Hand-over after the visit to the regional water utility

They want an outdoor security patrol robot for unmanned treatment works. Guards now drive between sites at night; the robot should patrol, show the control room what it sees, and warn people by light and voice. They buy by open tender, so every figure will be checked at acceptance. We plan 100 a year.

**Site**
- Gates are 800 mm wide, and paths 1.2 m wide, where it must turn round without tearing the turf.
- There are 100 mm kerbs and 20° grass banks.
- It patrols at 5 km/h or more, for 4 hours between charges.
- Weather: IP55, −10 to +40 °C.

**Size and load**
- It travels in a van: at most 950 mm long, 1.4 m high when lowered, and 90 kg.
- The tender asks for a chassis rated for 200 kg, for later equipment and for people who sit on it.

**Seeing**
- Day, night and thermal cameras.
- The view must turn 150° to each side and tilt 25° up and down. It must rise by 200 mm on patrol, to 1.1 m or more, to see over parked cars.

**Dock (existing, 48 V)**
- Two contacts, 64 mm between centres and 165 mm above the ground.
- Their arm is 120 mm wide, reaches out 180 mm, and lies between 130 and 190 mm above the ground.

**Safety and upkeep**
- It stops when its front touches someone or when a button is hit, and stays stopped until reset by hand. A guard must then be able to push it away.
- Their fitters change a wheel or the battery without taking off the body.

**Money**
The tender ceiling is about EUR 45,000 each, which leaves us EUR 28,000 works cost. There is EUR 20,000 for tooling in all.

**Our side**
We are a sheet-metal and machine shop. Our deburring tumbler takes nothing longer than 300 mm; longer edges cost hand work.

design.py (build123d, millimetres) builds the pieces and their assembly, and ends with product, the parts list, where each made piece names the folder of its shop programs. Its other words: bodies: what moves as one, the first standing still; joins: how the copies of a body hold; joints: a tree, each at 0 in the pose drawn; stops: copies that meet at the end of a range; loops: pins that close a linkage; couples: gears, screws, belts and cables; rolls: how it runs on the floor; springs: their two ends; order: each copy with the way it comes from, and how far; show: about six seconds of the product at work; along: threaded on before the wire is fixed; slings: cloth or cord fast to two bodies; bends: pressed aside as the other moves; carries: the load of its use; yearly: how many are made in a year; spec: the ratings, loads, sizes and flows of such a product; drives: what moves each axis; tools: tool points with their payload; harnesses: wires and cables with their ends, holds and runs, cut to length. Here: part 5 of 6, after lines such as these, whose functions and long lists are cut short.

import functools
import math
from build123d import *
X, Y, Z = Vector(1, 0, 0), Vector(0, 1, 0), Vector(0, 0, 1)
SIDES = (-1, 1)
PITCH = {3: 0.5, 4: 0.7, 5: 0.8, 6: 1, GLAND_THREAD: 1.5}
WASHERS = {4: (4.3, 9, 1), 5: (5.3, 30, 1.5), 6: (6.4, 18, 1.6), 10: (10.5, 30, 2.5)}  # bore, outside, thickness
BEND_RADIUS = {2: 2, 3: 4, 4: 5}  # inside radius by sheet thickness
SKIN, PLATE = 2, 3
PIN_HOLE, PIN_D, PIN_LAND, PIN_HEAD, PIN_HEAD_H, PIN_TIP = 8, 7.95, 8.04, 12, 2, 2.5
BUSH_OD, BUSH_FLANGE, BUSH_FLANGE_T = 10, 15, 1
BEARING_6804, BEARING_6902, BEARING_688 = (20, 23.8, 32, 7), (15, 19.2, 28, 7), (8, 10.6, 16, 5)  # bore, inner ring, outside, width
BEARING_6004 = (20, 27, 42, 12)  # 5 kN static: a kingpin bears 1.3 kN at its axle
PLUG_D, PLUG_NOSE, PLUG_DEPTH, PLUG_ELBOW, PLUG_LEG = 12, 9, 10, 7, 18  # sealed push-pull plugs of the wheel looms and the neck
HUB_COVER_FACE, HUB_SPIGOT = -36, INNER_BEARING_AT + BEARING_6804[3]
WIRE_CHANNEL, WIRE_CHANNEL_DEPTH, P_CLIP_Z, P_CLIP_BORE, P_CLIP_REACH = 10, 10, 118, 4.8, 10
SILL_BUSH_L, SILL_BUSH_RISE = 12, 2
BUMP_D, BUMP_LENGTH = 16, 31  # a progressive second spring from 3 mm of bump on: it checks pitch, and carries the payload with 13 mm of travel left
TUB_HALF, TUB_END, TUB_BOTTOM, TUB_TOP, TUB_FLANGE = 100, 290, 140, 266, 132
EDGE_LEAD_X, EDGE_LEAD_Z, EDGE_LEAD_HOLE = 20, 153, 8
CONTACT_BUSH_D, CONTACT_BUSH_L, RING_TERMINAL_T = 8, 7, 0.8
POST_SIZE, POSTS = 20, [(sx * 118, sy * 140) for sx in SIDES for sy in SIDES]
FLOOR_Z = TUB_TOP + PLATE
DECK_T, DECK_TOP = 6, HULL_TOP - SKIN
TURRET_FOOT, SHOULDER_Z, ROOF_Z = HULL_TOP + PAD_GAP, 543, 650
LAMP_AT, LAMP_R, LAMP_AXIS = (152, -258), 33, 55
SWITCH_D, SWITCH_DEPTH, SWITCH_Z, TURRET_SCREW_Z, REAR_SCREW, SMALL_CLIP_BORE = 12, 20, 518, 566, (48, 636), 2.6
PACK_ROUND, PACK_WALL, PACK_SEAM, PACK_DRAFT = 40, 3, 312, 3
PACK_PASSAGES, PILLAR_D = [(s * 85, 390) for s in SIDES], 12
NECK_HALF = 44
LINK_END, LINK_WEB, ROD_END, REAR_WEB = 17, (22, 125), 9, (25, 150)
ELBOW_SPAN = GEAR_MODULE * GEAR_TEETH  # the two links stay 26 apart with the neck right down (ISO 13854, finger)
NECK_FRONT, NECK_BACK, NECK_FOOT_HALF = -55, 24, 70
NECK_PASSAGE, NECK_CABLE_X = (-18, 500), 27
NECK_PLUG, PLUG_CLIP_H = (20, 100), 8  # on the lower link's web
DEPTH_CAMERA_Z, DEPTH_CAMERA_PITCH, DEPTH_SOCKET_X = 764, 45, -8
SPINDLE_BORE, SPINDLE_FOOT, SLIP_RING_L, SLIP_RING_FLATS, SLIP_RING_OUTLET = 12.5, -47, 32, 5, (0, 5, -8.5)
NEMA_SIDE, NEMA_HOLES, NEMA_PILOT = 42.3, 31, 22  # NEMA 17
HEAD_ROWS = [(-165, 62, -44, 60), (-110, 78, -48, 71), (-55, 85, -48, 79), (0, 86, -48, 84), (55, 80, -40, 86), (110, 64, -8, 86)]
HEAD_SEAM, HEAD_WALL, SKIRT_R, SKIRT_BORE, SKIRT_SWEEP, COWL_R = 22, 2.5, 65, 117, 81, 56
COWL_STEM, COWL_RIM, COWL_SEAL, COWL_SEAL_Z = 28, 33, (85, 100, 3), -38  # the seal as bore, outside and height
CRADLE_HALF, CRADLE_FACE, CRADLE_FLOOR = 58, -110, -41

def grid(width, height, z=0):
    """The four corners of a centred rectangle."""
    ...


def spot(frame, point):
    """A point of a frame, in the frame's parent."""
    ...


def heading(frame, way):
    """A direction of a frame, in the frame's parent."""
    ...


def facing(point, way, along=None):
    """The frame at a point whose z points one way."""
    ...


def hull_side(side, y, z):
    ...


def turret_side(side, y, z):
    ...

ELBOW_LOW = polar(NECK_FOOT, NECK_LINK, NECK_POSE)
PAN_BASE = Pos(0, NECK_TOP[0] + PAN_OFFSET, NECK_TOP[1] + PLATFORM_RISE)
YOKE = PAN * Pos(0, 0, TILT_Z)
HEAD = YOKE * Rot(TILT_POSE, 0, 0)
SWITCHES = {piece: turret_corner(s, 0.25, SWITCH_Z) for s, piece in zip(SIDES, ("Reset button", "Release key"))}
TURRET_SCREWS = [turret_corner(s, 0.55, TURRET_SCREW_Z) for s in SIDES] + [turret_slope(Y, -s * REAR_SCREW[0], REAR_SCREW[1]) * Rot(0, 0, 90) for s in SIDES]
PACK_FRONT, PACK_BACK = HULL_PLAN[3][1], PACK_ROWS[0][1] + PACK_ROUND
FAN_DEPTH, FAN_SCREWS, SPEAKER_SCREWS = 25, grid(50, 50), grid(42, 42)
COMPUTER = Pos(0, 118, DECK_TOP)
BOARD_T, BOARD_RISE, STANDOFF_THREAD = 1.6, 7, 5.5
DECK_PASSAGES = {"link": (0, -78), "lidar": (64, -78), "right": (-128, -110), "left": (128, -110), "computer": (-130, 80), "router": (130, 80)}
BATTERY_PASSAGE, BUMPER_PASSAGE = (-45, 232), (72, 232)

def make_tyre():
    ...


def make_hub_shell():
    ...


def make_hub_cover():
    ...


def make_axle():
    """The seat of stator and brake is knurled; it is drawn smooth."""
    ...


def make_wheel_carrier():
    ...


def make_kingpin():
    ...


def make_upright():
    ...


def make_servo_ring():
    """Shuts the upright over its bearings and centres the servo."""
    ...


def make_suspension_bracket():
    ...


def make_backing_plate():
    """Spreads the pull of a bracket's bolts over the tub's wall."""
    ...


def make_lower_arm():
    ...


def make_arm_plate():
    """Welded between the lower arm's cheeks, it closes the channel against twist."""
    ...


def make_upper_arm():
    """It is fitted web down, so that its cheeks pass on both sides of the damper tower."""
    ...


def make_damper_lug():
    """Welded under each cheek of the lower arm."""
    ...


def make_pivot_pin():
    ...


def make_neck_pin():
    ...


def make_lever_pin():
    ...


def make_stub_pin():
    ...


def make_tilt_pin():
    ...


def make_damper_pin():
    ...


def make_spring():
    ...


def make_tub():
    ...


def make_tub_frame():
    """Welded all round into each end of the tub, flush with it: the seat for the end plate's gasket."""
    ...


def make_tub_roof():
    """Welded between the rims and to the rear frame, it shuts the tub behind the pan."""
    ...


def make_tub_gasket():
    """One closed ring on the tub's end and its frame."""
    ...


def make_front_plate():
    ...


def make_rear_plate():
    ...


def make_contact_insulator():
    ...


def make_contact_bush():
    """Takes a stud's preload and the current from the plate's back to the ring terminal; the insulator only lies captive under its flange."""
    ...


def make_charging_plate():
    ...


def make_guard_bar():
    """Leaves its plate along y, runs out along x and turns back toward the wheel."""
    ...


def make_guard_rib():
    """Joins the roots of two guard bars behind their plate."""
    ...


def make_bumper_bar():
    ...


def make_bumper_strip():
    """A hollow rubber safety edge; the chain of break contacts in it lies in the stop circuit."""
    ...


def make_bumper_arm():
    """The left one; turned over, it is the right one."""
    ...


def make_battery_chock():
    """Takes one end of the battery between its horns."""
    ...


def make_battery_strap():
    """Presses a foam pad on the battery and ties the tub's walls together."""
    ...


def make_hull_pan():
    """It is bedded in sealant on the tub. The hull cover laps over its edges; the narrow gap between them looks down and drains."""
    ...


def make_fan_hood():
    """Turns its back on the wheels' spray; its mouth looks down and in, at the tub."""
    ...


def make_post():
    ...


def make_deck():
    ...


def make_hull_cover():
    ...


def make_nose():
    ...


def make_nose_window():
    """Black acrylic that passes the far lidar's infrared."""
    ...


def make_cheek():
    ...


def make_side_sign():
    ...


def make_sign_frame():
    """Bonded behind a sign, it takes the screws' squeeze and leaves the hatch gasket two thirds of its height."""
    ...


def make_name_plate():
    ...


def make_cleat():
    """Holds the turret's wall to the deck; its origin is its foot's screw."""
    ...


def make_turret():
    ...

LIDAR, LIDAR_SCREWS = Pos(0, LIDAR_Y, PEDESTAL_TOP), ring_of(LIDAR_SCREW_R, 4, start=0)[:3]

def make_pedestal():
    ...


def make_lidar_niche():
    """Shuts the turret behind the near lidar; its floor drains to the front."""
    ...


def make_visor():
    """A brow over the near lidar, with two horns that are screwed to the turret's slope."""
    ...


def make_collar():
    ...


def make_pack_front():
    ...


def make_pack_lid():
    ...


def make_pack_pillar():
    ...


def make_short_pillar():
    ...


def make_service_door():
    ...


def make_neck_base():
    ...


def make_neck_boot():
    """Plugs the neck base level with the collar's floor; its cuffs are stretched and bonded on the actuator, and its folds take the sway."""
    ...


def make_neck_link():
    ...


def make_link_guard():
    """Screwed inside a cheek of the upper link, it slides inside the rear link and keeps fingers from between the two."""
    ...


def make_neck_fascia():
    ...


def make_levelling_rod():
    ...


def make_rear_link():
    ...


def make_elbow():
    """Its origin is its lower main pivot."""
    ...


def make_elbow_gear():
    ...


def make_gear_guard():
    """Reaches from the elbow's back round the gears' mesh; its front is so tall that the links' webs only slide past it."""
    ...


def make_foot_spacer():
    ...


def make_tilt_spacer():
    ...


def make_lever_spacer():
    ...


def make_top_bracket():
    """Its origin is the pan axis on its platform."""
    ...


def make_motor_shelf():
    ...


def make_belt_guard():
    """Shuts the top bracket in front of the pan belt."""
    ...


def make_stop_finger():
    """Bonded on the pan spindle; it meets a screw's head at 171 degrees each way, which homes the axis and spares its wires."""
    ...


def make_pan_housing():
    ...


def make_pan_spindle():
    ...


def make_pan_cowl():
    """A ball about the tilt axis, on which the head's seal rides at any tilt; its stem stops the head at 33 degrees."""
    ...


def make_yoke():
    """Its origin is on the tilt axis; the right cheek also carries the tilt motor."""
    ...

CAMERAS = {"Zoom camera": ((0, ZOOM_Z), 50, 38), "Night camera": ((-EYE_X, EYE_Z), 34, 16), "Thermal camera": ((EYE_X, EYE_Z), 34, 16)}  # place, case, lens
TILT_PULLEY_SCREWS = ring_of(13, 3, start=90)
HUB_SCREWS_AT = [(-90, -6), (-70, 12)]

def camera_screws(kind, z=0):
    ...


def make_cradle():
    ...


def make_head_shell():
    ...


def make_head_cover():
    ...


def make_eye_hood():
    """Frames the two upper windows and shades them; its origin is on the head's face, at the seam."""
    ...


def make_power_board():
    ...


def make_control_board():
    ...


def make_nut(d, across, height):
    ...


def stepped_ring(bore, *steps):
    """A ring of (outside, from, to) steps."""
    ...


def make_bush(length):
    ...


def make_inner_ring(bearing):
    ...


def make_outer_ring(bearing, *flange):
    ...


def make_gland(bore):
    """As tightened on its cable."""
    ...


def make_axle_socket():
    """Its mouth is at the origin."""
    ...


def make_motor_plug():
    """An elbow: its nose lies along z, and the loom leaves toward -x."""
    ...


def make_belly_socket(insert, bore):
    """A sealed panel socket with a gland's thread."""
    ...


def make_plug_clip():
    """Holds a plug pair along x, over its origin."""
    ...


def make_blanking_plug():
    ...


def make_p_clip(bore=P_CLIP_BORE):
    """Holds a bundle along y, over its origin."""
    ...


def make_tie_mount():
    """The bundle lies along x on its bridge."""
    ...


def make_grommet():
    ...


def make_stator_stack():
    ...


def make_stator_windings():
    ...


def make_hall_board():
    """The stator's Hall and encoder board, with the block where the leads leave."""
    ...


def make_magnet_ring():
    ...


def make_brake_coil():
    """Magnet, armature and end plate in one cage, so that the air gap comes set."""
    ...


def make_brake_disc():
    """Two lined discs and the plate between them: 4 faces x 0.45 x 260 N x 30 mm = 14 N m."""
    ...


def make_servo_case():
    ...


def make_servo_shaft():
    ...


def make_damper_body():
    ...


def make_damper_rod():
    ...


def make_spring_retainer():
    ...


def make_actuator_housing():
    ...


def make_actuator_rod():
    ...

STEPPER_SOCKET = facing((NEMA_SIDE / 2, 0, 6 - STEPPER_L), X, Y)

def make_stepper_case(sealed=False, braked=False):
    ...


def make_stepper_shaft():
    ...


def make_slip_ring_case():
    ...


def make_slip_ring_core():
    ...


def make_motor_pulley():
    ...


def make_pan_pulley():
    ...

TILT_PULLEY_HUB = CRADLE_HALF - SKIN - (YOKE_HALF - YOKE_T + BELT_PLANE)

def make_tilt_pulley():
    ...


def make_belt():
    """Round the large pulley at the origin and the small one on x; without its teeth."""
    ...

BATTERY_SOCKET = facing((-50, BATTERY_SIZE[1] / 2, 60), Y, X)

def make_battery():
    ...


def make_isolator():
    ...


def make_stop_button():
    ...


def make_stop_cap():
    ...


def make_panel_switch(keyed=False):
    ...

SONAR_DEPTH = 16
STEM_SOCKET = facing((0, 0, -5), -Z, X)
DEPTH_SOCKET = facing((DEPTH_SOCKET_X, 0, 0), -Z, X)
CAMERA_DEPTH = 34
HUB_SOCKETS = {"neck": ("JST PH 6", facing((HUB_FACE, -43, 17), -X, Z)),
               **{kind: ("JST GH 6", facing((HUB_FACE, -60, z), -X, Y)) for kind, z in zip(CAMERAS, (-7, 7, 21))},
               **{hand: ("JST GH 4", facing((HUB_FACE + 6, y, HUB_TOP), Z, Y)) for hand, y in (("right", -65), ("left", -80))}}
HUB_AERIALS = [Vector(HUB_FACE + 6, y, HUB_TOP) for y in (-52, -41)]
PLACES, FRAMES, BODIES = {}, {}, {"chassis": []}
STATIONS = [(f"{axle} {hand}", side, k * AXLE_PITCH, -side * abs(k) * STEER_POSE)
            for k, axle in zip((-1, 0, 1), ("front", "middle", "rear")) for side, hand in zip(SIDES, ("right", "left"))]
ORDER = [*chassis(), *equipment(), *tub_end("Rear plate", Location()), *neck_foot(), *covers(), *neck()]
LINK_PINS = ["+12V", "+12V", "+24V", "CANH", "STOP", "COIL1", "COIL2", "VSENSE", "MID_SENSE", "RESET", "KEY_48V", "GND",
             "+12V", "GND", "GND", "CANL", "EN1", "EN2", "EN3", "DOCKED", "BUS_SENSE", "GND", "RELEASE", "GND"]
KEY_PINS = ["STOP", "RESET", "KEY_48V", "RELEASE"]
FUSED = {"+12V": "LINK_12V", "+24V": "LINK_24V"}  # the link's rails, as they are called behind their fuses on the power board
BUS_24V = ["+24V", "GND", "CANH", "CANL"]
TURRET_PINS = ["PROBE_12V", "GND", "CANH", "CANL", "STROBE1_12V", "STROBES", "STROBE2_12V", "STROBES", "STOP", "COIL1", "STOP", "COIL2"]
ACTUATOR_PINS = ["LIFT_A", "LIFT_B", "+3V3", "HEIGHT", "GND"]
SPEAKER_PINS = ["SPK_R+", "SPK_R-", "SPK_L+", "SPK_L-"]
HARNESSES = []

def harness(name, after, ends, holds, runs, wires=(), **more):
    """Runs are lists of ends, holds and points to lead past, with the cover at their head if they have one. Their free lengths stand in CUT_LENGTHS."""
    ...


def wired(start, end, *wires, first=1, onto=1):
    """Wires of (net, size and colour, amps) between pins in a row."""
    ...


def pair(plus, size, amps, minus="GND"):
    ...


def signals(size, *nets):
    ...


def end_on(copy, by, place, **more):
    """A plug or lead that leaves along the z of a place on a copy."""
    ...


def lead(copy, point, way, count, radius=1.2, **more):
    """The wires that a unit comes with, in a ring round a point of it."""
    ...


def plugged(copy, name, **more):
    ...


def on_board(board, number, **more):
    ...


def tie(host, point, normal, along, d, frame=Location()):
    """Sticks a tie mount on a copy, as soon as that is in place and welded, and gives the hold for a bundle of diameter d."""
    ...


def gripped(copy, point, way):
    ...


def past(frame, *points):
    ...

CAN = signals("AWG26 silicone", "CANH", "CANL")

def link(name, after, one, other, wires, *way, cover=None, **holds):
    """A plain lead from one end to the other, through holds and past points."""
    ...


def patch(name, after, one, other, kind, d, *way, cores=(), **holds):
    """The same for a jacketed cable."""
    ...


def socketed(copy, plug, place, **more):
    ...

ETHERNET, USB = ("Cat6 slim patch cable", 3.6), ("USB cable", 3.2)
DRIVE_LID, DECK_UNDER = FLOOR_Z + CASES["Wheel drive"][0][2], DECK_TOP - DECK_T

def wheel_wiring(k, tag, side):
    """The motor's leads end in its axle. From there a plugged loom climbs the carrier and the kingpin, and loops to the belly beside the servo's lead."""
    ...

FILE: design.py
def power_wiring():
    rings = {name: end_on(bush, "ring M4", facing(Z * CONTACT_BUSH_L, heading(FRAMES[bush].inverse(), Z - Y))) | {"row": -Y} for name, bush in (("plus", "Contact bush-2"), ("minus", "Contact bush-3"))}
    inline = lambda way, other: {"by": "Powerpole 4", "at": (10, 228, 246), "out": way, "row": Y, "mates": f"{other}.inline"}
    isolator = end_on("Isolator-1", "ferrule", facing(Z * -34, -Z, X), pitch=10)
    ends = {"battery": socketed("Battery-1", "XT60 2", BATTERY_SOCKET), "inline": inline(-X, "rear plate"), "main": on_board("Power", 1), "dock": on_board("Power", 2)}
    x, y = BATTERY_PASSAGE
    holds = {"fork": {"at": (x, y, 258), "along": Z}, "lid": tie("Wheel drive-3", (-33, 168, DRIVE_LID), Z, -Y, 9.4)}
    runs = [["battery", "fork"], ["inline", (-30, 228, 238), "fork"], ["fork", (x, y, 285), "lid"], ["lid", (-52, 122, 335), "main"], ["lid", (-72, 108, 335), "dock"]]
    main, charge = ("AWG12 silicone red", 25), ("AWG16 silicone red", 8)
    harness("battery", "Power board-1", ends, holds, runs,
            [["PACK", "battery.2", "inline.1", *main], ["BAT", "inline.2", "main.2", *main], ["GND", "battery.1", "main.1", "AWG12 silicone black", 25],
             ["DOCK", "inline.3", "dock.2", *charge], ["GND", "inline.4", "dock.1", "AWG16 silicone black", 8]])
    harness("rear plate", "Panel nut M22-1", {"inline": inline(X, "battery"), "isolator": isolator, **rings}, {"fork": {"at": (35, 222, 200), "along": -X}},
            [["inline", (62, 228, 238), (72, 222, 210), "fork"], ["fork", (5, 222, 212), "isolator"], *[["fork", (0, 238, 195), ring] for ring in rings]],
            [["PACK", "inline.1", "isolator.1", *main], ["BAT", "inline.2", "isolator.2", *main], ["DOCK", "inline.3", "plus.1", *charge], ["GND", "inline.4", "minus.1", "AWG16 silicone black", 8]])
    wall = {f"wall{k}": tie("Tub-1", (TUB_HALF - PLATE, y, 205), -X, Y, 3.6) for k, y in enumerate((-200, -70, 50, 165), 1)}
    patch("bumper", "Power board-1", end_on("Bumper strip-1", "lead", facing(X * EDGE_LEAD_X, Y)), on_board("Power", 22, fitted_in_place=True), "2x0.25 PUR cable", 3.6,
          "bush", (60, -258, 180), *wall, (88, 205, 225), (*BUMPER_PASSAGE, FLOOR_Z), (50, 215, 308), "lid", (40, 125, 318),
          cores=[("EDGE", "brown", 0.1), ("STOP", "blue", 0.1)], bush=gripped("Bumper bush-1", -Z, -Z), **wall, lid=tie("Wheel drive-3", (38, 172, DRIVE_LID), Z, -Y, 3.6))
    supply = lambda net, amps: pair(net, "AWG16 silicone", amps)[::-1]
    bus = (*pair("BRAKE_48V", "AWG24 silicone", 0.8), *CAN)
    link("front drive", "Power board-1", on_board("Power", 3), plugged("Wheel drive-1", "supply"), supply("FRONT_48V", 8), (30, -10, 322), "lid", (5, -180, 325),
         lid=tie("Wheel drive-2", (14, -56, DRIVE_LID), Z, -Y, 5))
    link("middle drive", "Power board-1", on_board("Power", 4), plugged("Wheel drive-2", "supply"), supply("MIDDLE_48V", 8), (14, -5, 335))
    link("rear drive", "Power board-1", on_board("Power", 5), plugged("Wheel drive-3", "supply"), supply("REAR_48V", 8), (30, 150, 335))
    link("middle bus", "Power board-1", on_board("Power", 16), plugged("Wheel drive-2", "bus in"), bus, (-14, -30, 325), cover="twisted")
    link("front bus", "Power board-1", plugged("Wheel drive-2", "bus out"), plugged("Wheel drive-1", "bus in"), bus, (0, -130, 322), "lid", (-16, -250, 322), cover="twisted",
         lid=tie("Wheel drive-1", (-20, -205, DRIVE_LID), Z, -Y, 3))
    link("rear bus", "Power board-1", on_board("Power", 21), plugged("Wheel drive-3", "bus in"), bus, (-16, 120, 322), cover="twisted")
    for s, volts, feed, back, amps in ((-1, 12, 7, 9, 7), (1, 24, 6, 8, 7.2)):
        unit, out = f"Converter {volts} V-1", pair(f"+{volts}V", "AWG18 silicone", amps)
        ends = {"feed": on_board("Power", feed), "back": on_board("Power", back), "in": plugged(unit, "in"), "out": plugged(unit, "out")}
        harness(f"{volts} V converter", "Power board-1", ends, {"lid": tie("Wheel drive-2", (s * 35, -52, DRIVE_LID), Z, -Y, 7.4)},
                [*[[end, (s * 38, -8, 325), "lid"] for end in ("feed", "back")], *[["lid", ends[end]["at"] + Vector(0, 15, 28), end] for end in ("in", "out")]],
                [*wired("feed", "in", *supply(f"FEED_{volts}V", volts / 3)), *wired("out", "back", out[0], *out, out[1])])
    for k, s in enumerate(SIDES, 1):
        link(f"fan {k}", "Power board-1", lead(f"Fan-{k}", (-19 * s, -27 * s, FAN_DEPTH * (s < 0)), Z * -s, 2, 0.6), on_board("Power", 16 + k), pair("FAN_12V", "AWG26", 0.35), (s * 110, 52, 315))


def deck_wiring():
    heavy = {"+12V": ("AWG20 silicone red", 2.3), "+24V": ("AWG20 silicone orange", 3), "GND": ("AWG20 silicone black", 1.8),
             **dict.fromkeys(KEY_PINS[2:], ("AWG24 silicone orange", 1.2))}
    link("board link", "Control board-1", on_board("Power", 19), on_board("Control", 1), [(f"{FUSED[net]}>{net}" if net in FUSED else net, *heavy.get(net, ("AWG26 silicone white", 0.05))) for net in LINK_PINS],
         (-30, 25, 400), "deck", (*DECK_PASSAGES["link"], DECK_UNDER), (0, -92, 497), cover="braid", deck=tie("Deck-1", (0, -15, DECK_UNDER), -Z, -Y, 9.8))
    feed = pair("PC_12V", "AWG18 silicone", 3.8)
    link("computer supply", "Control board-1", on_board("Power", 20), plugged("Computer-1", "supply"), (feed[0], *feed, feed[1]), (-95, 80, 345), "post",
         (*DECK_PASSAGES["computer"], DECK_TOP), "case", (-92, 122, 535), cover="braid", case=tie("Computer-1", (-95, -15, 32), -X, Z, 6, COMPUTER),
         post=tie("Post-2", (POSTS[1][0], POSTS[1][1] - POST_SIZE / 2, 385), -Y, Z, 6))
    units = {f"unit{k}": plugged(f"Inertial unit-{k}", "bus") for k in (1, 2)}
    bus = (*pair("IMU_12V", "AWG30", 0.1), *signals("AWG30", "CANH", "CANL"))
    harness("inertial units", "Control board-1", {"board": on_board("Control", 9), **units}, {},
            [["twisted", "board", (-98, -88, 495), "unit1"], ["twisted", "unit1", (-112, -44, 495), "unit2"]], wired("board", "unit1", *bus) + wired("unit1", "unit2", *bus))
    link("deck fan", "Control board-1", lead("Fan-3", (0, -30, 12), -Y, 2, 0.6), on_board("Control", 13), pair("FAN_12V", "AWG26", 0.35), "deck", (-120, -106, DECK_TOP), (-105, -122, 490),
         deck=tie("Deck-1", (-115, -55, DECK_UNDER), -Z, -Y, 2.2))
    link("switch supply", "Control board-1", on_board("Control", 10), plugged("Network switch-1", "supply"), pair("NET_12V", "AWG22", 2), (88, -88, 503))
    speakers = {hand: end_on(f"Speaker-{k}", "spade 2.8", Pos(0, 0, 30), pitch=8) for k, hand in ((1, "right"), (2, "left"))}
    holds = {"deck": tie("Deck-1", (40, -35, DECK_UNDER), -Z, -Y, 4), "far": tie("Deck-1", (-50, 36, DECK_UNDER), -Z, X, 3)}
    harness("speakers", "Control board-1", {"board": on_board("Control", 8), **speakers}, holds,
            [["twisted", "right", (-90, 25, 405), "far", (15, 22, 438), "deck"], ["twisted", "left", (80, 10, 420), "deck"], ["deck", (*DECK_PASSAGES["lidar"], DECK_TOP), (56, -92, 488), "board"]],
            [wire for hand, k in (("right", 0), ("left", 2)) for wire in wired("board", hand, *pair(SPEAKER_PINS[k], "AWG24", 0.9, SPEAKER_PINS[k + 1]), first=k + 1)])
    patch("computer net", "Control board-1", plugged("Network switch-1", "computer"), plugged("Computer-1", "net"), *ETHERNET, (98, 70, 560))
    patch("far lidar", "Control board-1", plugged("Network switch-1", "far lidar"), plugged("Far lidar-1", "net"), *ETHERNET,
          (98, -55, 535), (70, -80, DECK_TOP), (70, -110, 425), "deck", (30, -205, 345), deck=tie("Deck-1", (66, -150, DECK_UNDER), -Z, -Y, ETHERNET[1]))
    patch("control usb", "@neck base", plugged("Computer-1", "control"), on_board("Control", 2), *USB, (-60, 50, 555), "neck", (-70, -100, 545),
          neck=tie("Neck base-1", (-NECK_HALF, -18, 550), -X, -Y, USB[1]))
    patch("depth camera", "@neck base", plugged("Computer-1", "depth"), socketed("Depth camera-1", "M8 4", DEPTH_SOCKET, exit=-Z, fitted_in_place=True, after="Depth camera-1"), *USB, (-27, 30, 560), "low", "high",
          cores=[("VBUS", "red", 0.5), ("USB_DM", "white", 0), ("USB_DP", "green", 0), ("GND", "black", 0.5)],
          **{name: tie("Neck base-1", (-NECK_CABLE_X, NECK_FRONT + PLATE, z), Y, Z, USB[1]) for name, z in (("low", 605), ("high", 700))})


def probe(copy):
    return lead(copy, Z * -SONAR_DEPTH, -Z, 3, 0.8)


def chained(*ends):
    """The sonars' bus from one end to the next."""
    return [wire for a, b in zip(ends, ends[1:]) for wire in wired(a, b, *pair("PROBE_12V", "AWG26 silicone", 0.1), *signals("AWG26 silicone", "LIN"))]


def cover_wiring():
    for k, (s, hand) in enumerate(zip(SIDES, ("right", "left"))):
        ends = {"board": on_board("Control", 3 + k, after="@hull", fitted_in_place=True), "lamp": end_on(f"Lamp body-{k + 1}", "bullet", facing((0, -LAMP_AXIS - 12, 0), -Y, X), pitch=5.5),
                "front": probe(f"Sonar-{7 + k}"),
                **{name: probe(f"Sonar-{3 * k + n}") for n, name in enumerate(("corner", "middle", "rear"), 1)}}
        holds = {name: tie("Hull cover-1", Z * -SKIN, -Z, along, 4, hull_side(s, y, 385)) for name, y, along in (("fore", -180, -Y), ("aft", 10, X * s))}
        runs = [["braid", "board", (s * 115, -125, 490), (*DECK_PASSAGES[hand], DECK_UNDER), (s * 170, -160, 425), "fore"], ["fore", (s * 165, -225, 415), "lamp"],
                ["fore", (s * 160, -235, 345), "corner", (s * 125, -245, 335), "front"], ["fore", (s * 172, -125, 348), "middle", (s * 180, -70, 365), "aft", (s * 195, 105, 355), "rear"]]
        harness(f"{hand} hull", "Lamp body-2", ends, holds, runs,
                [*chained("board", "corner", "front"), *chained("corner", "middle", "rear"), *wired("board", "lamp", *pair("LAMP_12V", "AWG22 silicone", 0.85, "LAMPS"), first=4)])
    inside, (right, left) = PACK_FRONT + PACK_WALL, ([(x, PACK_FRONT + s * 15, z) for s in SIDES] for x, z in PACK_PASSAGES)
    patch("router", "@hull", plugged("Network switch-1", "router"), plugged("Router-1", "net"), *ETHERNET, (135, 45, 535), (*DECK_PASSAGES["router"], DECK_UNDER), (70, 130, 410),
          *left, (58, 312, 418), (60, 340, 465))
    link("air sensor", "@hull", plugged("Router-1", "air"), plugged("Air sensor-1", "bus"), (*pair("AIR_12V", "AWG26", 0.1), *signals("AWG26", "A", "B")), (5, 315, 505), cover="twisted")
    ends = {"board": on_board("Control", 12), **{f"probe{n}": probe(f"Dark sonar-{n}") for n in range(1, 5)}}
    holds = {"deck": tie("Deck-1", (-72, 42, DECK_TOP), Z, Y - X, 2.4), "front": tie("Pack front-1", (-145, inside, 392), Y, -X, 2.4),
             "lid": tie("Pack lid-1", (0, PACK_BACK - PACK_WALL, 465), -Y, X, 2.4)}
    harness("pack", "@hull", ends, holds,
            [["board", (-72, -70, 480), "deck", (-105, 57, 470), (-135, 76, DECK_UNDER), (-70, 130, 410), *right, "front", (-175, 305, 335), (-135, 380, 325), (-150, 350, 400), "probe1",  # a loop lets the lid off
              (-165, 385, 430), "probe3", (-100, 405, 460), "lid", (100, 405, 460), "probe4", (165, 385, 430), "probe2"]], chained("board", "probe1", "probe3", "probe4", "probe2"))
    ends = {"board": on_board("Control", 5), "stop": end_on("Stop button-1", "ferrule", facing(Z * -42, -Z, X), pitch=4), "gauge": lead("Battery gauge-1", Z * -20, -Z, 4),
            **{hand: socketed(f"Strobe-{k}", "JST GH 2", STEM_SOCKET) for k, hand in ((1, "right"), (2, "left"))}, "keys": on_board("Control", 14),
            **{end: end_on(f"{piece}-1", "solder", facing(Z * -SWITCH_DEPTH, -Z, X), pitch=4) for end, piece in zip(("reset", "release"), SWITCHES)}}
    holds = {name: tie("Turret-1", (x, y, ROOF_Z - SKIN), -Z, along, d) for name, x, y, along, d in (("fore", -100, -95, Y, 5.8), ("across", 80, -110, X, 2.4), ("aft", -100, 30, Y, 5.4))}
    holds["wall"] = tie("Turret-1", Z * -SKIN, -Z, Y, 6.4, turret_side(-1, -125, 526))
    holds |= {f"clip{k}": gripped(f"Small P-clip-{k}", Z * (SMALL_CLIP_BORE / 2 + 1), Y) for k in range(1, len(TURRET_SCREWS) + 1)}
    # The first two runs are service loops: they let the turret rise 90 mm.
    runs = [["braid", "board", (-75, -195, 525), (-135, -195, 520), "wall", "fore", "aft"], ["braid", "keys", (-40, -170, 530), (-130, -185, 535), "wall"],
            ["aft", (-122, 70, 615), "clip1", "reset"], ["aft", (-62, 68, 630), (-68, 132, 622), "clip3", "clip4", (88, 140, 600), "clip2", "release"],
            ["wall", (-148, -100, 498), "right"], ["fore", (-40, -110, 635), "across", (135, -95, 540), "left"],
            ["aft", (-100, 62, 590), "stop"], ["aft", (-60, 70, 620), (-15, 140, 570), "gauge"]]
    strobe = lambda k: pair(f"STROBE{k}_12V", "AWG28 silicone", 0.35, "STROBES")
    channel_wires, key_wires = ([(net, "AWG24 silicone orange", 1.2 if net in KEY_PINS[2:] else 0.05) for net in nets] for nets in (TURRET_PINS[8:], KEY_PINS))
    harness("turret", "Strobe-2", ends, holds, runs, [*wired("board", "gauge", *pair("PROBE_12V", "AWG26 silicone", 0.05), *CAN), *wired("board", "right", *strobe(1), first=5),
                                                      *wired("board", "left", *strobe(2), first=7), *wired("board", "stop", *channel_wires, first=9),
                                                      *wired("keys", "reset", *key_wires[:2]), *wired("keys", "release", *key_wires[2:], first=3)])
    patch("near lidar", "Strobe-2", end_on("Near lidar-1", "lead", facing((0, 38, 8), Y)), plugged("Network switch-1", "near lidar", fitted_in_place=True), *ETHERNET, (70, -110, 575))


def paired(start, end, nets, first, onto):
    """A cable of twisted pairs between pins in a row: one pair for CAN, two screened ones for Ethernet."""
    kind, d = ("2xAWG28 twisted-pair robot cable", 2) if len(nets) == 2 else ("4xAWG30 screened robot cable, two 100 ohm twisted pairs", 2.8)
    cores = [[net, str(first + k), str(onto + k), colour, 0.05] for k, (net, colour) in enumerate(zip(nets, ("yellow", "green", "blue", "white")))]
    return {"kind": kind, "d": d, "from": start, "to": end, "cores": cores}

def head_wiring():
    lower, upper, web, d = FRAMES["Neck link-1"], FRAMES["Neck link-2"], LINK_END + BEND_RADIUS[PLATE], 5.8
    steppers, supply, bus, video = pair("HEAD_24V", "AWG26 silicone", 1.2), pair("HEAD_12V", "AWG24 silicone", 1.3), BUS_24V[2:], ("TX+", "TX-", "RX+", "RX-")
    # A sealed, screened plug pair parts head and body; the head's half passes the pan bearings, circlip and pulley.
    inline = lambda way, other: end_on("Plug clip-1", "push-pull 10", facing(Z * PLUG_CLIP_H, way, Y), mates=f"{other}.inline")
    ends = {"board": on_board("Control", 7, fitted_in_place=True), "net": plugged("Network switch-1", "head", fitted_in_place=True), "inline": inline(-X, "upper neck") | {"after": "Lever pin-1"}}
    holds = {name: tie("Neck base-1", (NECK_CABLE_X, NECK_FRONT + PLATE, z), Y, Z, d) for name, z in (("foot", 545), ("base", 695))}
    runs = [["braid", "board", (27, -80, 488), (27, -50, 490), "foot"], ["net", (75, -18, 502), (NECK_HALF, *NECK_PASSAGE), (28, -35, 512), "foot"],
            ["braid", "foot", "base", (26, -42, 755), spot(lower, (NECK_PLUG[0], 40, web - PLUG_CLIP_H)), "inline"]]
    harness("neck", "@neck base", ends, holds, runs, [*wired("board", "inline", *steppers), *wired("board", "inline", *supply, first=5, onto=5)],
            cables=[paired("board", "inline", bus, 3, 3), paired("net", "inline", video, 1, 7)])
    ends = {"inline": inline(X, "neck"), "pan": socketed("Pan stepper case-1", "M8 4", STEPPER_SOCKET, row=Z, exit=Y), "ring": lead("Slip ring core-1", SLIP_RING_OUTLET, Y, 10, 1.8)}
    runs = [["braid", "inline", (22, ELBOW_LOW[0] - 10, ELBOW_LOW[1] + ELBOW_SPAN / 2), "upper", spot(PAN_BASE, (6, 26, -72)), "ring"],
            ["braid", "upper", *past(upper, (-2, 80, 14), (0, 71, 34)), "pan"]]
    harness("upper neck", "@pan and tilt", ends, {"upper": tie("Neck link-2", (-22, 108, web), -Z, -Y, d, upper)}, runs,
            [*wired("inline", "pan", *steppers), *wired("pan", "ring", *steppers), *wired("inline", "ring", *supply, first=5, onto=5)],
            cables=[paired("inline", "pan", bus, 3, 3), paired("pan", "ring", bus, 3, 3), paired("inline", "ring", video, 7, 7)])
    ends = {"ring": lead("Slip ring case-1", Z * SLIP_RING_L, Z, 10, 1.8), "hub": socketed("Head hub-1", *HUB_SOCKETS["neck"], fitted_in_place=True),
            "tilt": socketed("Tilt stepper case-1", "JST PH 4", STEPPER_SOCKET, fitted_in_place=True)}
    harness("head", "@cameras", ends, {"spindle": gripped("Cable bush-1", Z * -4, Z)},
            [["ring", "spindle"], ["spindle", spot(YOKE, (6, -14, 8)), "tilt"], ["spindle", spot(HEAD, (6, -24, 2)), "hub"]],
            [*wired("ring", "tilt", *steppers), *wired("ring", "hub", *supply, first=5)], cables=[paired("ring", "tilt", bus, 3, 3), paired("ring", "hub", video, 7, 3)])
    link("actuator", "@neck base", lead("Actuator housing-1", (0, -35, 14), -Z, 5, 1.4), on_board("Control", 6),
         (*pair("LIFT_A", "AWG22 silicone", 0.7, "LIFT_B"), *signals("AWG26 silicone", *ACTUATOR_PINS[2:])), "wall", (-12, -52, 488), (-28, -88, 490), cover="braid",
         wall=tie("Neck base-1", (-4, NECK_FRONT + PLATE, 530), Y, -Z, 4.4))
    feed = (*pair("CAMERA_12V", "AWG28 silicone", 0.25), *signals("AWG28 silicone", "TX+", "TX-", "RX+", "RX-"))
    for kind in CAMERAS:
        link(kind.lower(), "Thermal camera-1", socketed(f"{kind}-1", "JST GH 6", facing(Z * -CAMERA_DEPTH, -Z, X)), socketed("Head hub-1", *HUB_SOCKETS[kind]), feed,
             *past(HEAD, (-6, -63, 37), (14, -66, 24)) * (kind == "Night camera"), cover="twisted")
    for k, (s, hand, colour) in enumerate(zip(SIDES, ("right", "left"), ("Red", "Blue"))):
        ends = {"hub": socketed("Head hub-1", *HUB_SOCKETS[hand]),
                **{end: socketed(copy, "JST GH 2", STEM_SOCKET) for end, copy in (("beacon", f"{colour} beacon-1"), ("ear", f"Microphone-{k + 1}"))}}
        over = past(HEAD, (-58, -56, 46), (0, -58, 56)) if s < 0 else past(HEAD, (58, -70, 48))
        harness(f"{hand} head", "@head shell", ends, {"cheek": tie("Cradle-1", (s * CRADLE_HALF, -46, 21), X * s, Z, 2.4, HEAD)},
                [["beacon", spot(HEAD, (s * 68, -10, -12)), "cheek"], ["twisted", "ear", "cheek"], ["cheek", *over, "hub"]],
                [*wired("hub", "beacon", *pair("FLASH", "AWG28 silicone", 0.17)), *wired("hub", "ear", *signals("AWG28 silicone", "MIC+", "MIC-"), first=3)])
        tapes = {name: {"by": "tape", "on": "Head cover-1", "at": spot(HEAD, (s * x, y, crown - HEAD_WALL - 0.8)), "along": heading(HEAD, way)}
                 for name, x, (y, _, _, crown), way in (("crown", 44, HEAD_ROWS[3], -Y), ("brow", 14, HEAD_ROWS[2], X * -s))}
        socket = end_on("Head hub-1", "U.FL", Pos(HUB_AERIALS[k]) * Rot(0, 0, 90), exit=heading(HEAD, -X), after="@head cover", keyed="label")
        patch(f"{hand} aerial", "Aerial-2", end_on(f"Aerial-{k + 1}", "lead", facing(Z * -11, -Z)), socket, "coax", 1.13,
              *past(HEAD, (s * 54, 62, 54), (s * 46, 36, 76)), *tapes, **tapes)


STATION_LENGTHS = {
    "front": {"wheel": [31, 205, 155], "drive": [135, 160], "servo": [150], "steering": [170, 150]},
    "middle": {"wheel": [31, 205, 145], "drive": [145, 145], "servo": [150], "steering": [130, 135]},
    "rear": {"wheel": [31, 205, 120], "drive": [165, 175], "servo": [135], "steering": [125, 110]},
}
CUT_LENGTHS = {
    **{f"{tag} {loom}": lengths for tag, *_ in STATIONS for loom, lengths in {"brake": [55], "motor": [17, 36], **STATION_LENGTHS[tag.split()[0]]}.items()},
    "battery": [70, 55, 110, 105, 135], "rear plate": [115, 72, 100, 100],
    "bumper": [85, 140, 135, 125, 120, 205, 90], "front drive": [100, 160], "middle drive": [90], "rear drive": [145], "middle bus": [135], "front bus": [145, 75], "rear bus": [70],
    "12 V converter": [95, 90, 105, 95], "24 V converter": [105, 100, 95, 105], "fan 1": [105], "fan 2": [105], "deck fan": [55, 130], "board link": [185, 160],
    "computer supply": [175, 140, 95], "inertial units": [85, 65], "switch supply": [85], "speakers": [175, 140, 200, 125], "computer net": [165],
    "far lidar": [240, 185], "control usb": [120, 155], "depth camera": [175, 100, 70], "right hull": [215, 115, 105, 100, 115, 145, 145],
    "left hull": [215, 115, 105, 100, 115, 145, 145], "router": [580], "air sensor": [130], "pack": [180, 410, 310, 115, 170, 170, 115],
    "turret": [205, 155, 130, 235, 185, 75, 160, 100, 110, 60, 70, 200, 180, 105, 200], "near lidar": [275], "neck": [130, 130, 155, 150], "upper neck": [160, 135, 160], "head": [65, 90, 105],
    "actuator": [115, 125], "zoom camera": [45], "night camera": [75], "thermal camera": [30], "right head": [120, 26, 155],
    "right aerial": [95, 75, 115], "left head": [120, 26, 65], "left aerial": [95, 75, 100],
}
for number, station in enumerate(STATIONS, 1):
    wheel_wiring(number, *station[:2])
power_wiring()
deck_wiring()
cover_wiring()
head_wiring()
HARNESSES.sort(key=lambda loom: len(loom["wires"]) * sum(CUT_LENGTHS.get(loom["name"], ())))  # light leads first, heavy looms last


# ---------------------------------------------------------------- Pieces

def made(material, finish, *names, **more):
    return {name: {"folder": name.lower().replace(" ", "_"), "material": material, "finish": finish, **more} for name in names}


def bought(name, material, finish, grams, *threads, **more):
    return {"bought": name, "material": material, "finish": finish, "grams": grams, **({"threads": list(threads)} if threads else {}), **more}


def thread(d, start, way, length, male=False, pitch=None):
    return {"male": male, "d": d, "pitch": pitch or PITCH[d], "from": Vector(start), "to": Vector(start) + way * length}


SHEET, BAR, STEEL = "aluminium 5052-H32", "aluminium 6061-T6", "structural steel S355"
BLACK, GLOSS, SLATE, WHITE = "#1b1b20 paint", "#20222c paint", "#555a6c paint", "#f6f6f2 plastic"
HUB_MOTOR = "frameless outer-rotor brushless hub motor 48 V 150 W, 92 x 26, 18 slots 20 poles, with Hall and encoder board"
BRAKE = "spring-applied twin-disc holding brake 48 V 8 W, 14 N m, 79 x 23, air gap set by its maker"
SERVO = "bus servo 24 V 50 W, steel gears, 12 N m peak, its own stops 95 degrees each side of the key's middle position along the case, absolute encoder, CAN, IP66, with lead and M12 plug"
DAMPER = "coil-over oil damper with a cellular polyurethane bump spring (230 N at 11 mm, 650 N at 19), 143 between eyes, stroke 39"
ACTUATOR = "electric linear actuator 24 V 0.8 A, 500 N, 6 mm/s, stroke 50, with end switches, position sensor and rod wiper, IP66"
STEPPER = "closed-loop NEMA 17 stepper motor 24 V 0.42 N m, with magnetic encoder and CAN driver"
STEPPERS = {"Pan": STEPPER + ", IP65, M8 socket", "Tilt": STEPPER + ", with a spring-applied 0.4 N m brake"}
STOP = "emergency stop button 22 mm, twist release, 2 NC, IP65"
LAMP = "LED work lamp 12 V 10 W, IP67"
DEPTH_CAMERA = "depth camera 5 V 2 W, USB on an M8 socket, IP65"
MOTOR_CONNECTOR = "push-pull motor connector 12 mm, 60 V, 3 x 8 A and 9 signal contacts, IP68"

PIECES = {
    **made("rubber NR", "#38383c rubber", "Tyre"),
    **made(BAR, BLACK, "Hub shell", "Hub cover", "Wheel carrier", "Upright", "Suspension bracket"),
    **made(BAR, "aluminium", "Post", "Pack pillar", "Short pillar", "Deck", "Pan housing", "Pan spindle"),
    **made("stainless steel 303", "stainless steel", "Axle", "Pivot pin", "Damper pin", "Stub pin"),  # cold-drawn bar
    **made("stainless steel 420", "stainless steel", "Neck pin", "Lever pin", "Tilt pin"),
    **made("alloy steel 42CrMo4", "zinc steel", "Kingpin", "Elbow gear"),  # from quenched and tempered bar
    **made(STEEL, BLACK, "Lower arm", "Upper arm", "Damper lug", "Backing plate", "Front plate", "Rear plate", "Guard bar", "Guard rib", "Bumper bar", "Bumper arm",
           "Arm plate", "Neck link", "Levelling rod", "Stop finger"),
    **made("spring steel", BLACK, "Spring"),
    **made(SHEET, BLACK, "Tub", "Tub frame", "Tub roof", "Hull pan", "Neck base", "Link guard", "Rear link", "Elbow", "Gear guard", "Top bracket", "Motor shelf", "Belt guard", "Yoke"),
    **made(SHEET, "aluminium", "Battery strap", "Battery chock", "Cleat", "Cradle", "Neck fascia", "Service door"),
    **made(SHEET, GLOSS, "Hull cover", "Nose"),
    **made(SHEET, SLATE, "Turret", "Pedestal", "Name plate"),
    **made("rubber EPDM", "black rubber", "Neck boot", "Tub gasket"),
    **made("copper", "nickel", "Charging plate"),
    **made("brass C360", "nickel", "Contact bush"),
    **made("acetal (POM)", "black plastic", "Contact insulator", "Servo ring", "Foot spacer", "Lever spacer", "Tilt spacer"),
    **made("acrylic", WHITE, "Side sign", "Sign frame", "Cheek"),
    **made("acrylic", "#15161c plastic", "Nose window"),
    **made("ASA", WHITE, "Pack front", "Pack lid"),
    **made("PA12", BLACK, "Visor", "Lidar niche", "Collar", "Pan cowl", "Head shell", "Eye hood", "Fan hood"),
    **made("PA12", "#e4e4ec paint", "Head cover"),
    **made("FR4", "green plastic", "Power board", "Control board"),
    "Stator stack": bought(HUB_MOTOR, "laminated silicon steel", "steel", 560),
    "Stator windings": bought(HUB_MOTOR, "copper", "copper", 280),
    "Hall board": bought(HUB_MOTOR, "glass-epoxy board", "green plastic", 14),
    "Magnet ring": bought(HUB_MOTOR, "steel ring with neodymium magnets", "nickel", 330),
    "Encoder ring": bought("magnetic encoder ring 56 x 42, 64 poles", "bonded ferrite", "dark grey plastic", 18),
    "Brake coil": bought(BRAKE, "steel", "zinc steel", 360),
    "Brake disc": bought(BRAKE, "steel with linings", "black steel", 85),
    "Shaft seal": bought("shaft seal 22 x 28 x 4 NBR", "rubber NBR", "black rubber", 2),
    "Servo case": bought(SERVO, "aluminium", "#24242a paint", 260),
    "Servo shaft": bought(SERVO, "steel", "steel", 15),
    "Damper body": bought(DAMPER, "aluminium", BLACK, 40),
    "Damper rod": bought(DAMPER, "steel", "chrome", 35),
    "Bump rubber": bought(DAMPER, "foam polyurethane", "black rubber", 2),
    "Spring retainer": bought("slotted spring retainer for a 6 mm damper rod", "pa6", "black plastic", 2),
    "Actuator housing": bought(ACTUATOR, "aluminium and zinc", "black paint", 640),
    "Actuator rod": bought(ACTUATOR, "stainless steel", "chrome", 200),
    **{f"{axis} stepper case": bought(name, "laminated steel", "black paint", grams, *[thread(3, p, -Z, 4.5) for p in grid(NEMA_HOLES, NEMA_HOLES)])
       for (axis, name), grams in zip(STEPPERS.items(), (320, 460))},
    **{f"{axis} stepper shaft": bought(name, "stainless steel", "steel", 8) for axis, name in STEPPERS.items()},
    **{f"Slip ring {part}": bought("capsule slip ring 12.4 mm, 4 x 2 A, CAN and 100 Mbit Ethernet, with leads", "plastic", "black plastic", grams) for part, grams in (("case", 6), ("core", 4))},
    "Cowl seal": bought("self-adhesive waxed felt ring 85 x 100 x 3", "felt", "black felt", 2),
    "Motor pulley": bought("GT2 motor pulley with hub and set screw, 16 teeth, for a 5 mm shaft", "aluminium", "aluminium", 3.3, thread(3, (2.5, 0, -7.5), X, 4)),
    "Pan pulley": bought("timing pulley GT2, 80 teeth, 6 mm belt, bore 20", "aluminium", "aluminium", 50, thread(3, (10, 0, -8), X, 6)),
    "Tilt pulley": bought("timing pulley GT2, 80 teeth, 6 mm belt, bore 8, tapped hub", "aluminium", "aluminium", 58,
                          *[thread(3, p - Z * TILT_PULLEY_HUB, Z, 8) for p in TILT_PULLEY_SCREWS]),
    "Belt": bought("timing belt GT2, 6 wide, endless, 200 long", "rubber", "black rubber", 1.5, flexible=True),
    "Long bush": bought("flanged plain bush 8 x 10 x 10, flange 15, plastic", "filled pa6", "dark grey plastic", 0.6),
    "Short bush": bought("flanged plain bush 8 x 10 x 4, flange 15, plastic", "filled pa6", "dark grey plastic", 0.3),
    "Sill bush": bought("plain sleeve bush 8 x 10 x 12, plastic", "filled pa6", "dark grey plastic", 0.5),
    **{f"Bearing {size} {ring} ring": {"bought": f"BEARING {size}"} for size in (6004, 6804, 6902) for ring in ("inner", "outer")},
    **{f"Bearing 688 {ring} ring": bought("flanged ball bearing F688-2RS", "steel", "steel", 2) for ring in ("inner", "outer")},
    "Battery": bought("lithium-ion battery pack 48 V 35 Ah, with protection board, 40 A fuse, thermistor and handle", "cells in an aluminium case", "#27457a paint", 12000),
    "Isolator": bought("rotary battery isolator switch 60 V 50 A, 22 mm, IP65", "pa6", "red plastic", 80, thread(22, (0, 0, 0), -Z, 34, True, 1.5)),
    "Bumper strip": bought("self-adhesive safety edge 18 x 15, 654 long, break contacts 60 V 0.5 A, with lead, IP65", "rubber EPDM", "#4a4a54 rubber", 150),
    **{piece: bought(name, "stainless steel", "stainless steel", 12, thread(SWITCH_D, (0, 0, 0), -Z, 12, True, 1)) for piece, name in (
        ("Reset button", "push button 12 mm, 1 NO, 60 V 2 A, IP65"), ("Release key", "key switch 12 mm, spring return, 1 NO, 60 V 2 A, IP65"))},
    "Panel nut M12": bought("panel nut M12 x 1", "brass", "nickel", 2, thread(SWITCH_D, (0, 0, 0), Z, 3, pitch=1)),
    "Stop button": bought(STOP, "pa6", "#f0eedc plastic", 42, thread(22, (0, 0, 0), -Z, 42, True, 1.5)),
    "Stop cap": bought(STOP, "pa6", "red plastic", 14),
    "Panel nut M22": bought("panel nut M22 x 1.5", "pa6", "grey plastic", 4, thread(22, (0, 0, 0), Z, 6, pitch=1.5)),
    "Gland": bought("cable gland M16 x 1.5, 2 to 6 mm", "pa6", "black plastic", 7, thread(16, (0, 0, 0), -Z, 8, True)),
    **{piece: bought(f"{name}, panel socket M16 x 1.5 with seal and wires", "brass", "nickel", 16, thread(16, (0, 0, 0), -Z, 8, True)) for piece, name in (
        ("Wheel socket", MOTOR_CONNECTOR), ("Servo socket", "M12 connector, 4 x 4 A, IP67"))},
    "Axle socket": bought(MOTOR_CONNECTOR + ", socket for potting", "brass and pbt", "nickel", 4),
    "Motor plug": bought(MOTOR_CONNECTOR + ", elbow plug", "brass and pbt", "nickel", 12),
    "Plug clip": bought("self-adhesive clip for 12 mm, 19 x 19", "pa6", "black plastic", 1.5),
    "Blanking plug": bought("blanking plug M16 x 1.5", "pa6", "black plastic", 2, thread(16, (0, 0, 0), -Z, 6, True)),
    "P-clip": bought("nylon P-clip for 4.8 mm", "pa6", "black plastic", 1),
    "Small P-clip": bought("nylon P-clip for 2.6 mm", "pa6", "black plastic", 0.5),
    "Tie mount": bought("self-adhesive cable tie mount 19 x 19", "pa6", "black plastic", 1),
    "Grommet": bought("push-in cable bushing for a 28 mm hole", "pa6", "black plastic", 2),
    **{piece: bought(f"slit rubber cable bush {size}", "rubber EPDM", "black rubber", 1) for piece, size in (
        ("Cable bush", "12.5 x 5"), ("Lidar bush", "10 x 4"), ("Bumper bush", "10 x 4"))},
    "Gland nut": bought("gland lock nut M16 x 1.5", "pa6", "black plastic", 2, thread(16, (0, 0, 0), Z, 5, pitch=1.5)),
    "Wheel drive": bought("dual brushless servo drive 48 V 2 x 15 A, CAN, with brake outputs", "aluminium", BLACK, 450),
    "Converter 24 V": bought("DC-DC converter 48 V to 24 V 20 A, potted, starts 1 s after its supply", "aluminium", "aluminium", 330),
    "Converter 12 V": bought("DC-DC converter 48 V to 12 V 20 A, potted", "aluminium", "aluminium", 300),
    "Computer": bought("embedded computer 12 V 90 W, with graphics processor, 32 GB, 256 GB", "aluminium", "#3a3d44 paint", 1400),
    "Network switch": bought("five-port Ethernet switch 12 V 4 W, with passive power on its ports", "steel", "#2f5d8a paint", 180),
    "Inertial unit": bought("inertial measurement unit 12 V 0.5 W, CAN", "aluminium", "#c25a1e paint", 35),
    "Far lidar": bought("solid-state lidar 150 m, 12 V 10 W, Ethernet", "aluminium", "aluminium", 760),
    "Near lidar": bought("scanning lidar 12 m, 12 V 3 W, Ethernet, IP65", "plastic", "black plastic", 190, *[thread(3, p, Z, 8) for p in LIDAR_SCREWS]),
    "Router": bought("4G router with satellite receiver and built-in aerials, 12 V 6 W", "plastic", "grey plastic", 260),
    "Air sensor": bought("temperature, humidity, smoke and gas sensor 12 V 1 W, with a through-wall probe and mesh filter, IP65 behind it", "plastic", "grey plastic", 50),
    "Battery gauge": bought("charge level display 12 V 0.3 W, CAN, 45 mm, bedded in sealant, IP65", "plastic", "#a9c4b8 plastic", 35),
    "Sonar": bought("ultrasonic bus probe 12 V 0.2 W, 2 m, white, in its rubber sleeve", "rubber and plastic", WHITE, 12),
    "Dark sonar": bought("ultrasonic bus probe 12 V 0.2 W, 2 m, grey, in its rubber sleeve", "rubber and plastic", "dark grey plastic", 12),
    "Lamp body": bought(LAMP, "die-cast aluminium", BLACK, 240, thread(10, (0, -LAMP_AXIS, 0), -Y, 12, True, 1.5)),
    "Lamp lens": bought(LAMP, "polycarbonate", WHITE, 10),
    "Strobe": bought("LED strobe bar 12 V 4 W, IP67", "polycarbonate", WHITE, 55),
    "Reflector": bought("self-adhesive prismatic reflector strip 352 x 16", "acrylic", WHITE, 9),
    "Red beacon": bought("LED flasher red 12 V 2 W, self-adhesive", "polycarbonate", "#b5281e plastic", 28),
    "Blue beacon": bought("LED flasher blue 12 V 2 W, self-adhesive", "polycarbonate", "#1f4fb5 plastic", 28),
    "Microphone": bought("weatherproof microphone with bezel, self-adhesive", "aluminium", "aluminium", 6),
    "Aerial": bought("dual-band rod aerial with elbow and lead", "plastic", WHITE, 22),
    "Breather": bought("push-in membrane breather for a 12 mm hole, IP67", "pa6", "black plastic", 5),
    "Depth camera": bought(DEPTH_CAMERA, "aluminium", BLACK, 90, *[thread(3, (s * DEPTH_CAMERA_PITCH / 2, 6, 0), Z, 7) for s in SIDES]),
    "Depth camera glass": bought(DEPTH_CAMERA, "glass", "#dfe2ea plastic", 3),
    **{kind: bought(name, "aluminium", "black paint", grams, *[thread(3, p, -Z, 8) for p in camera_screws(kind)]) for kind, name, grams in (
        ("Zoom camera", "network camera 1080p, 16 mm lens, 12 V 3 W", 190), ("Night camera", "network night camera 1080p, 150 degrees, 12 V 2 W", 60),
        ("Thermal camera", "network thermal camera 384 x 288, 12 V 2 W", 80))},
    "Head hub": bought("Ethernet hub with radio, audio inputs and lamp outputs, 12 V 4 W", "aluminium", "aluminium", 50,
                       *[thread(3, (CRADLE_HALF - SKIN, *p), -X, 8) for p in HUB_SCREWS_AT]),
    "Zoom window": bought("coated glass window 46 x 2", "glass", "clear", 8),
    "Night window": bought("coated glass window 22 x 2", "glass", "clear", 2),
    "Thermal window": bought("germanium window 22 x 2", "germanium", "#33303a plastic", 4),
    "Fan": bought("axial fan 60 x 60 x 25, 12 V 4 W, 60 m3/h, potted, IP68, with filter", "pbt", "black plastic", 80),
    "Speaker": bought("weatherproof loudspeaker 52 x 52, 4 ohm 5 W", "plastic frame", "black plastic", 95),
    "Pack gasket": bought("self-adhesive EPDM foam strip 10 x 6", "foam EPDM", "light grey rubber", 14),
    **{piece: bought(f"self-adhesive EPDM foam strip {size}", "foam EPDM", "black rubber", 2) for piece, size in (
        ("Turret gasket", "4 x 3"), ("Hatch gasket", "5 x 3"), ("Collar gasket", "8 x 6"), ("Head gasket", "2.5 x 1.5"), ("Battery pad", "40 x 3"))},
    "Washer M5": bought("wide washer 5.3 x 30 x 1.5", "stainless steel", "stainless steel", 8),  # bedded in sealant
    "Washer screw M6x12": bought("cap screw M6 x 12 with captive 18 mm washer", "stainless steel", "stainless steel", 8, thread(6, (0, 0, -WASHERS[6][2]), -Z, 12 - WASHERS[6][2], True)),
    "Washer nut M10": bought("thin nut M10 with captive 30 mm washer", "stainless steel", "stainless steel", 18, thread(10, (0, 0, 0), Z, 5, pitch=1.5)),
    "Spring nut M4": bought("nut M4 with captive conical spring washer 9 x 1", "stainless steel", "stainless steel", 1.2, thread(4, (0, 0, 0), Z, 3.2)),
    "O-ring": {"bought": "ORING 89x1.5"},
    "Sealing washer": bought("self-adhesive EPDM sealing washer 5 x 12 x 1.5", "rubber EPDM", "light grey rubber", 0.2),
    "Probe seal": bought("self-adhesive EPDM sealing washer 21 x 32 x 1.5", "rubber EPDM", "black rubber", 1),
    "Tube plug": bought("ribbed tube plug 20 x 20", "ldpe", "black plastic", 3),
    "Circlip": bought("shaft circlip DIN 471 20 x 1.2", "spring steel", "stainless steel", 1.3, flexible=True),
    "Board standoff": bought("hexagon standoff M3 x 7, male and female", "brass", "nickel", 1.5, thread(3, (0, 0, 0), -Z, STANDOFF_THREAD, True),
                             thread(3, (0, 0, BOARD_RISE), -Z, STANDOFF_THREAD)),
    "E-clip": {"bought": "DIN6799 6", "flexible": True},
    "Tapping screw": {"bought": "TAPPING 2.9x9.5"},
    "Fan screw": {"bought": "TAPPING 4.8x13"},
    "Set screw M3x4": {"bought": "ISO4026 M3x4"},
    "Insert M3": {"bought": "INSERT M3x4"},
    "Clinch standoff": {"bought": "STANDOFF M3x10"},
    "Nut M4": {"bought": "ISO4032 M4"},
    "Nut M5": {"bought": "ISO4032 M5"},
    **{name: {"bought": name.replace(kind, standard)} for kind, standard in (("Cap screw", "ISO4762"), ("Button screw", "ISO7380"), ("Clinch nut", "CLINCH"))
       for name in PLACES if name.startswith(kind)},
}


def copies(piece, shape):
    return [frame * shape for frame in PLACES[piece]]


if __name__ == "__main__":
    assembly = Compound(children=[
        *copies("Tyre", make_tyre()),  # Tyre
        *copies("Hub shell", make_hub_shell()),  # Hub shell
        *copies("Hub cover", make_hub_cover()),  # Hub cover
        *copies("Wheel carrier", make_wheel_carrier()),  # Wheel carrier
        *copies("Upright", make_upright()),  # Upright
        *copies("Suspension bracket", make_suspension_bracket()),  # Suspension bracket
        *copies("Post", make_post()),  # Post
        *copies("Pack pillar", make_pack_pillar()),  # Pack pillar
        *copies("Deck", make_deck()),  # Deck
        *copies("Short pillar", make_short_pillar()),  # Short pillar
        *copies("Service door", make_service_door()),  # Service door
        *copies("Servo ring", make_servo_ring()),  # Servo ring
        *copies("Arm plate", make_arm_plate()),  # Arm plate
        *copies("Link guard", make_link_guard()),  # Link guard
        *copies("Fan hood", make_fan_hood()),  # Fan hood
        *copies("Pan housing", make_pan_housing()),  # Pan housing
        *copies("Pan spindle", make_pan_spindle()),  # Pan spindle
        *copies("Axle", make_axle()),  # Axle
        *copies("Pivot pin", make_pivot_pin()),  # Pivot pin
        *copies("Damper pin", make_damper_pin()),  # Damper pin
        *copies("Stub pin", make_stub_pin()),  # Stub pin
        *copies("Neck pin", make_neck_pin()),  # Neck pin
        *copies("Lever pin", make_lever_pin()),  # Lever pin
        *copies("Tilt pin", make_tilt_pin()),  # Tilt pin
        *copies("Kingpin", make_kingpin()),  # Kingpin
        *copies("Elbow gear", make_elbow_gear()),  # Elbow gear
        *copies("Lower arm", make_lower_arm()),  # Lower arm
        *copies("Upper arm", make_upper_arm()),  # Upper arm
        *copies("Damper lug", make_damper_lug()),  # Damper lug
        *copies("Backing plate", make_backing_plate()),  # Backing plate
        *copies("Front plate", make_front_plate()),  # Front plate
        *copies("Rear plate", make_rear_plate()),  # Rear plate
        *copies("Guard bar", make_guard_bar()),  # Guard bar
        *copies("Guard rib", make_guard_rib()),  # Guard rib
        *copies("Bumper bar", make_bumper_bar()),  # Bumper bar
        *copies("Bumper arm", make_bumper_arm()),  # Bumper arm
        *copies("Neck link", make_neck_link()),  # Neck link
        *copies("Stop finger", make_stop_finger()),  # Stop finger
        *copies("Spring", make_spring()),  # Spring
        *copies("Tub", make_tub()),  # Tub
        *copies("Tub frame", make_tub_frame()),  # Tub frame
        *copies("Tub roof", make_tub_roof()),  # Tub roof
        *copies("Tub gasket", make_tub_gasket()),  # Tub gasket
        *copies("Hull pan", make_hull_pan()),  # Hull pan
        *copies("Neck base", make_neck_base()),  # Neck base
        *copies("Levelling rod", make_levelling_rod()),  # Levelling rod
        *copies("Rear link", make_rear_link()),  # Rear link
        *copies("Elbow", make_elbow()),  # Elbow
        *copies("Gear guard", make_gear_guard()),  # Gear guard
        *copies("Top bracket", make_top_bracket()),  # Top bracket
        *copies("Motor shelf", make_motor_shelf()),  # Motor shelf
        *copies("Belt guard", make_belt_guard()),  # Belt guard
        *copies("Yoke", make_yoke()),  # Yoke
        *copies("Battery strap", make_battery_strap()),  # Battery strap
        *copies("Battery chock", make_battery_chock()),  # Battery chock
        *copies("Cleat", make_cleat()),  # Cleat
        *copies("Cradle", make_cradle()),  # Cradle
        *copies("Neck fascia", make_neck_fascia()),  # Neck fascia
        *copies("Hull cover", make_hull_cover()),  # Hull cover
        *copies("Nose", make_nose()),  # Nose
        *copies("Turret", make_turret()),  # Turret
        *copies("Pedestal", make_pedestal()),  # Pedestal
        *copies("Name plate", make_name_plate()),  # Name plate
        *copies("Neck boot", make_neck_boot()),  # Neck boot
        *copies("Bumper strip", make_bumper_strip()),  # Bumper strip
        *copies("Charging plate", make_charging_plate()),  # Charging plate
        *copies("Contact insulator", make_contact_insulator()),  # Contact insulator
        *copies("Contact bush", make_contact_bush()),  # Contact bush
        *copies("Foot spacer", make_foot_spacer()),  # Foot spacer
        *copies("Lever spacer", make_lever_spacer()),  # Lever spacer
        *copies("Tilt spacer", make_tilt_spacer()),  # Tilt spacer
        *copies("Side sign", make_side_sign()),  # Side sign
        *copies("Sign frame", make_sign_frame()),  # Sign frame
        *copies("Cheek", make_cheek()),  # Cheek
        *copies("Nose window", make_nose_window()),  # Nose window
        *copies("Pack front", make_pack_front()),  # Pack front
        *copies("Pack lid", make_pack_lid()),  # Pack lid
        *copies("Visor", make_visor()),  # Visor
        *copies("Lidar niche", make_lidar_niche()),  # Lidar niche
        *copies("Collar", make_collar()),  # Collar
        *copies("Pan cowl", make_pan_cowl()),  # Pan cowl
        *copies("Head shell", make_head_shell()),  # Head shell
        *copies("Eye hood", make_eye_hood()),  # Eye hood
        *copies("Head cover", make_head_cover()),  # Head cover
        *copies("Power board", make_power_board()),  # Power board
        *copies("Control board", make_control_board()),  # Control board
        *copies("Stator stack", make_stator_stack()),  # Stator stack
        *copies("Stator windings", make_stator_windings()),  # Stator windings
        *copies("Hall board", make_hall_board()),  # Hall board
        *copies("Magnet ring", make_magnet_ring()),  # Magnet ring
        *copies("Encoder ring", stepped_ring(42.1, (56, HUB_SPIGOT, HUB_SPIGOT + 2))),  # Encoder ring
        *copies("Brake coil", make_brake_coil()),  # Brake coil
        *copies("Brake disc", make_brake_disc()),  # Brake disc
        *copies("Shaft seal", stepped_ring(22, (28, 0, 3.8))),  # Shaft seal
        *copies("Servo case", make_servo_case()),  # Servo case
        *copies("Servo shaft", make_servo_shaft()),  # Servo shaft
        *copies("Damper body", make_damper_body()),  # Damper body
        *copies("Damper rod", make_damper_rod()),  # Damper rod
        *copies("Bump rubber", stepped_ring(6, (BUMP_D, 0, BUMP_LENGTH))),  # Bump rubber
        *copies("Spring retainer", make_spring_retainer()),  # Spring retainer
        *copies("Actuator housing", make_actuator_housing()),  # Actuator housing
        *copies("Actuator rod", make_actuator_rod()),  # Actuator rod
        *copies("Pan stepper case", make_stepper_case(sealed=True)),  # Pan stepper case
        *copies("Tilt stepper case", make_stepper_case(braked=True)),  # Tilt stepper case
        *copies("Pan stepper shaft", make_stepper_shaft()),  # Pan stepper shaft
        *copies("Tilt stepper shaft", make_stepper_shaft()),  # Tilt stepper shaft
        *copies("Motor pulley", make_motor_pulley()),  # Motor pulley
        *copies("Pan pulley", make_pan_pulley()),  # Pan pulley
        *copies("Tilt pulley", make_tilt_pulley()),  # Tilt pulley
        *copies("Belt", make_belt()),  # Belt
        *copies("Long bush", make_bush(10)),  # Long bush
        *copies("Short bush", make_bush(4)),  # Short bush
        *copies("Sill bush", stepped_ring(PIN_HOLE, (BUSH_OD, -SILL_BUSH_L, 0))),  # Sill bush
        *copies("Bearing 6004 inner ring", make_inner_ring(BEARING_6004)),  # Bearing 6004 inner ring
        *copies("Bearing 6004 outer ring", make_outer_ring(BEARING_6004)),  # Bearing 6004 outer ring
        *copies("Bearing 6804 inner ring", make_inner_ring(BEARING_6804)),  # Bearing 6804 inner ring
        *copies("Bearing 6804 outer ring", make_outer_ring(BEARING_6804)),  # Bearing 6804 outer ring
        *copies("Bearing 6902 inner ring", make_inner_ring(BEARING_6902)),  # Bearing 6902 inner ring
        *copies("Bearing 6902 outer ring", make_outer_ring(BEARING_6902)),  # Bearing 6902 outer ring
        *copies("Bearing 688 inner ring", make_inner_ring(BEARING_688)),  # Bearing 688 inner ring
        *copies("Bearing 688 outer ring", make_outer_ring(BEARING_688, (18, 4, 5))),  # Bearing 688 outer ring
        *copies("Battery", make_battery()),  # Battery
        *copies("Isolator", make_isolator()),  # Isolator
        *copies("Stop button", make_stop_button()),  # Stop button
        *copies("Stop cap", make_stop_cap()),  # Stop cap
        *copies("Panel nut M22", make_nut(22, 27, 6)),  # Panel nut M22
        *copies("Gland", make_gland(P_CLIP_BORE)),  # Gland
        *copies("Servo socket", make_belly_socket(8, 12)),  # Servo socket
        *copies("Wheel socket", make_belly_socket(7, PLUG_NOSE + 0.1)),  # Wheel socket
        *copies("Motor plug", make_motor_plug()),  # Motor plug
        *copies("Plug clip", make_plug_clip()),  # Plug clip
        *copies("Blanking plug", make_blanking_plug()),  # Blanking plug
        *copies("P-clip", make_p_clip()),  # P-clip
        *copies("Tie mount", make_tie_mount()),  # Tie mount
        *copies("Grommet", make_grommet()),  # Grommet
        *copies("Cable bush", stepped_ring(5.2, (SPINDLE_BORE, -8, 0))),  # Cable bush
        *copies("Axle socket", make_axle_socket()),  # Axle socket
        *copies("Lidar bush", stepped_ring(3.8, (9.9, -PLATE, 0), (14, 0, 2))),  # Lidar bush
        *copies("Slip ring case", make_slip_ring_case()),  # Slip ring case
        *copies("Slip ring core", make_slip_ring_core()),  # Slip ring core
        *copies("Cowl seal", stepped_ring(COWL_SEAL[0], (COWL_SEAL[1], 0, COWL_SEAL[2]))),  # Cowl seal
        *copies("Reset button", make_panel_switch()),  # Reset button
        *copies("Release key", make_panel_switch(keyed=True)),  # Release key
        *copies("Panel nut M12", make_nut(SWITCH_D, 15, 3)),  # Panel nut M12
        *copies("Small P-clip", make_p_clip(SMALL_CLIP_BORE)),  # Small P-clip
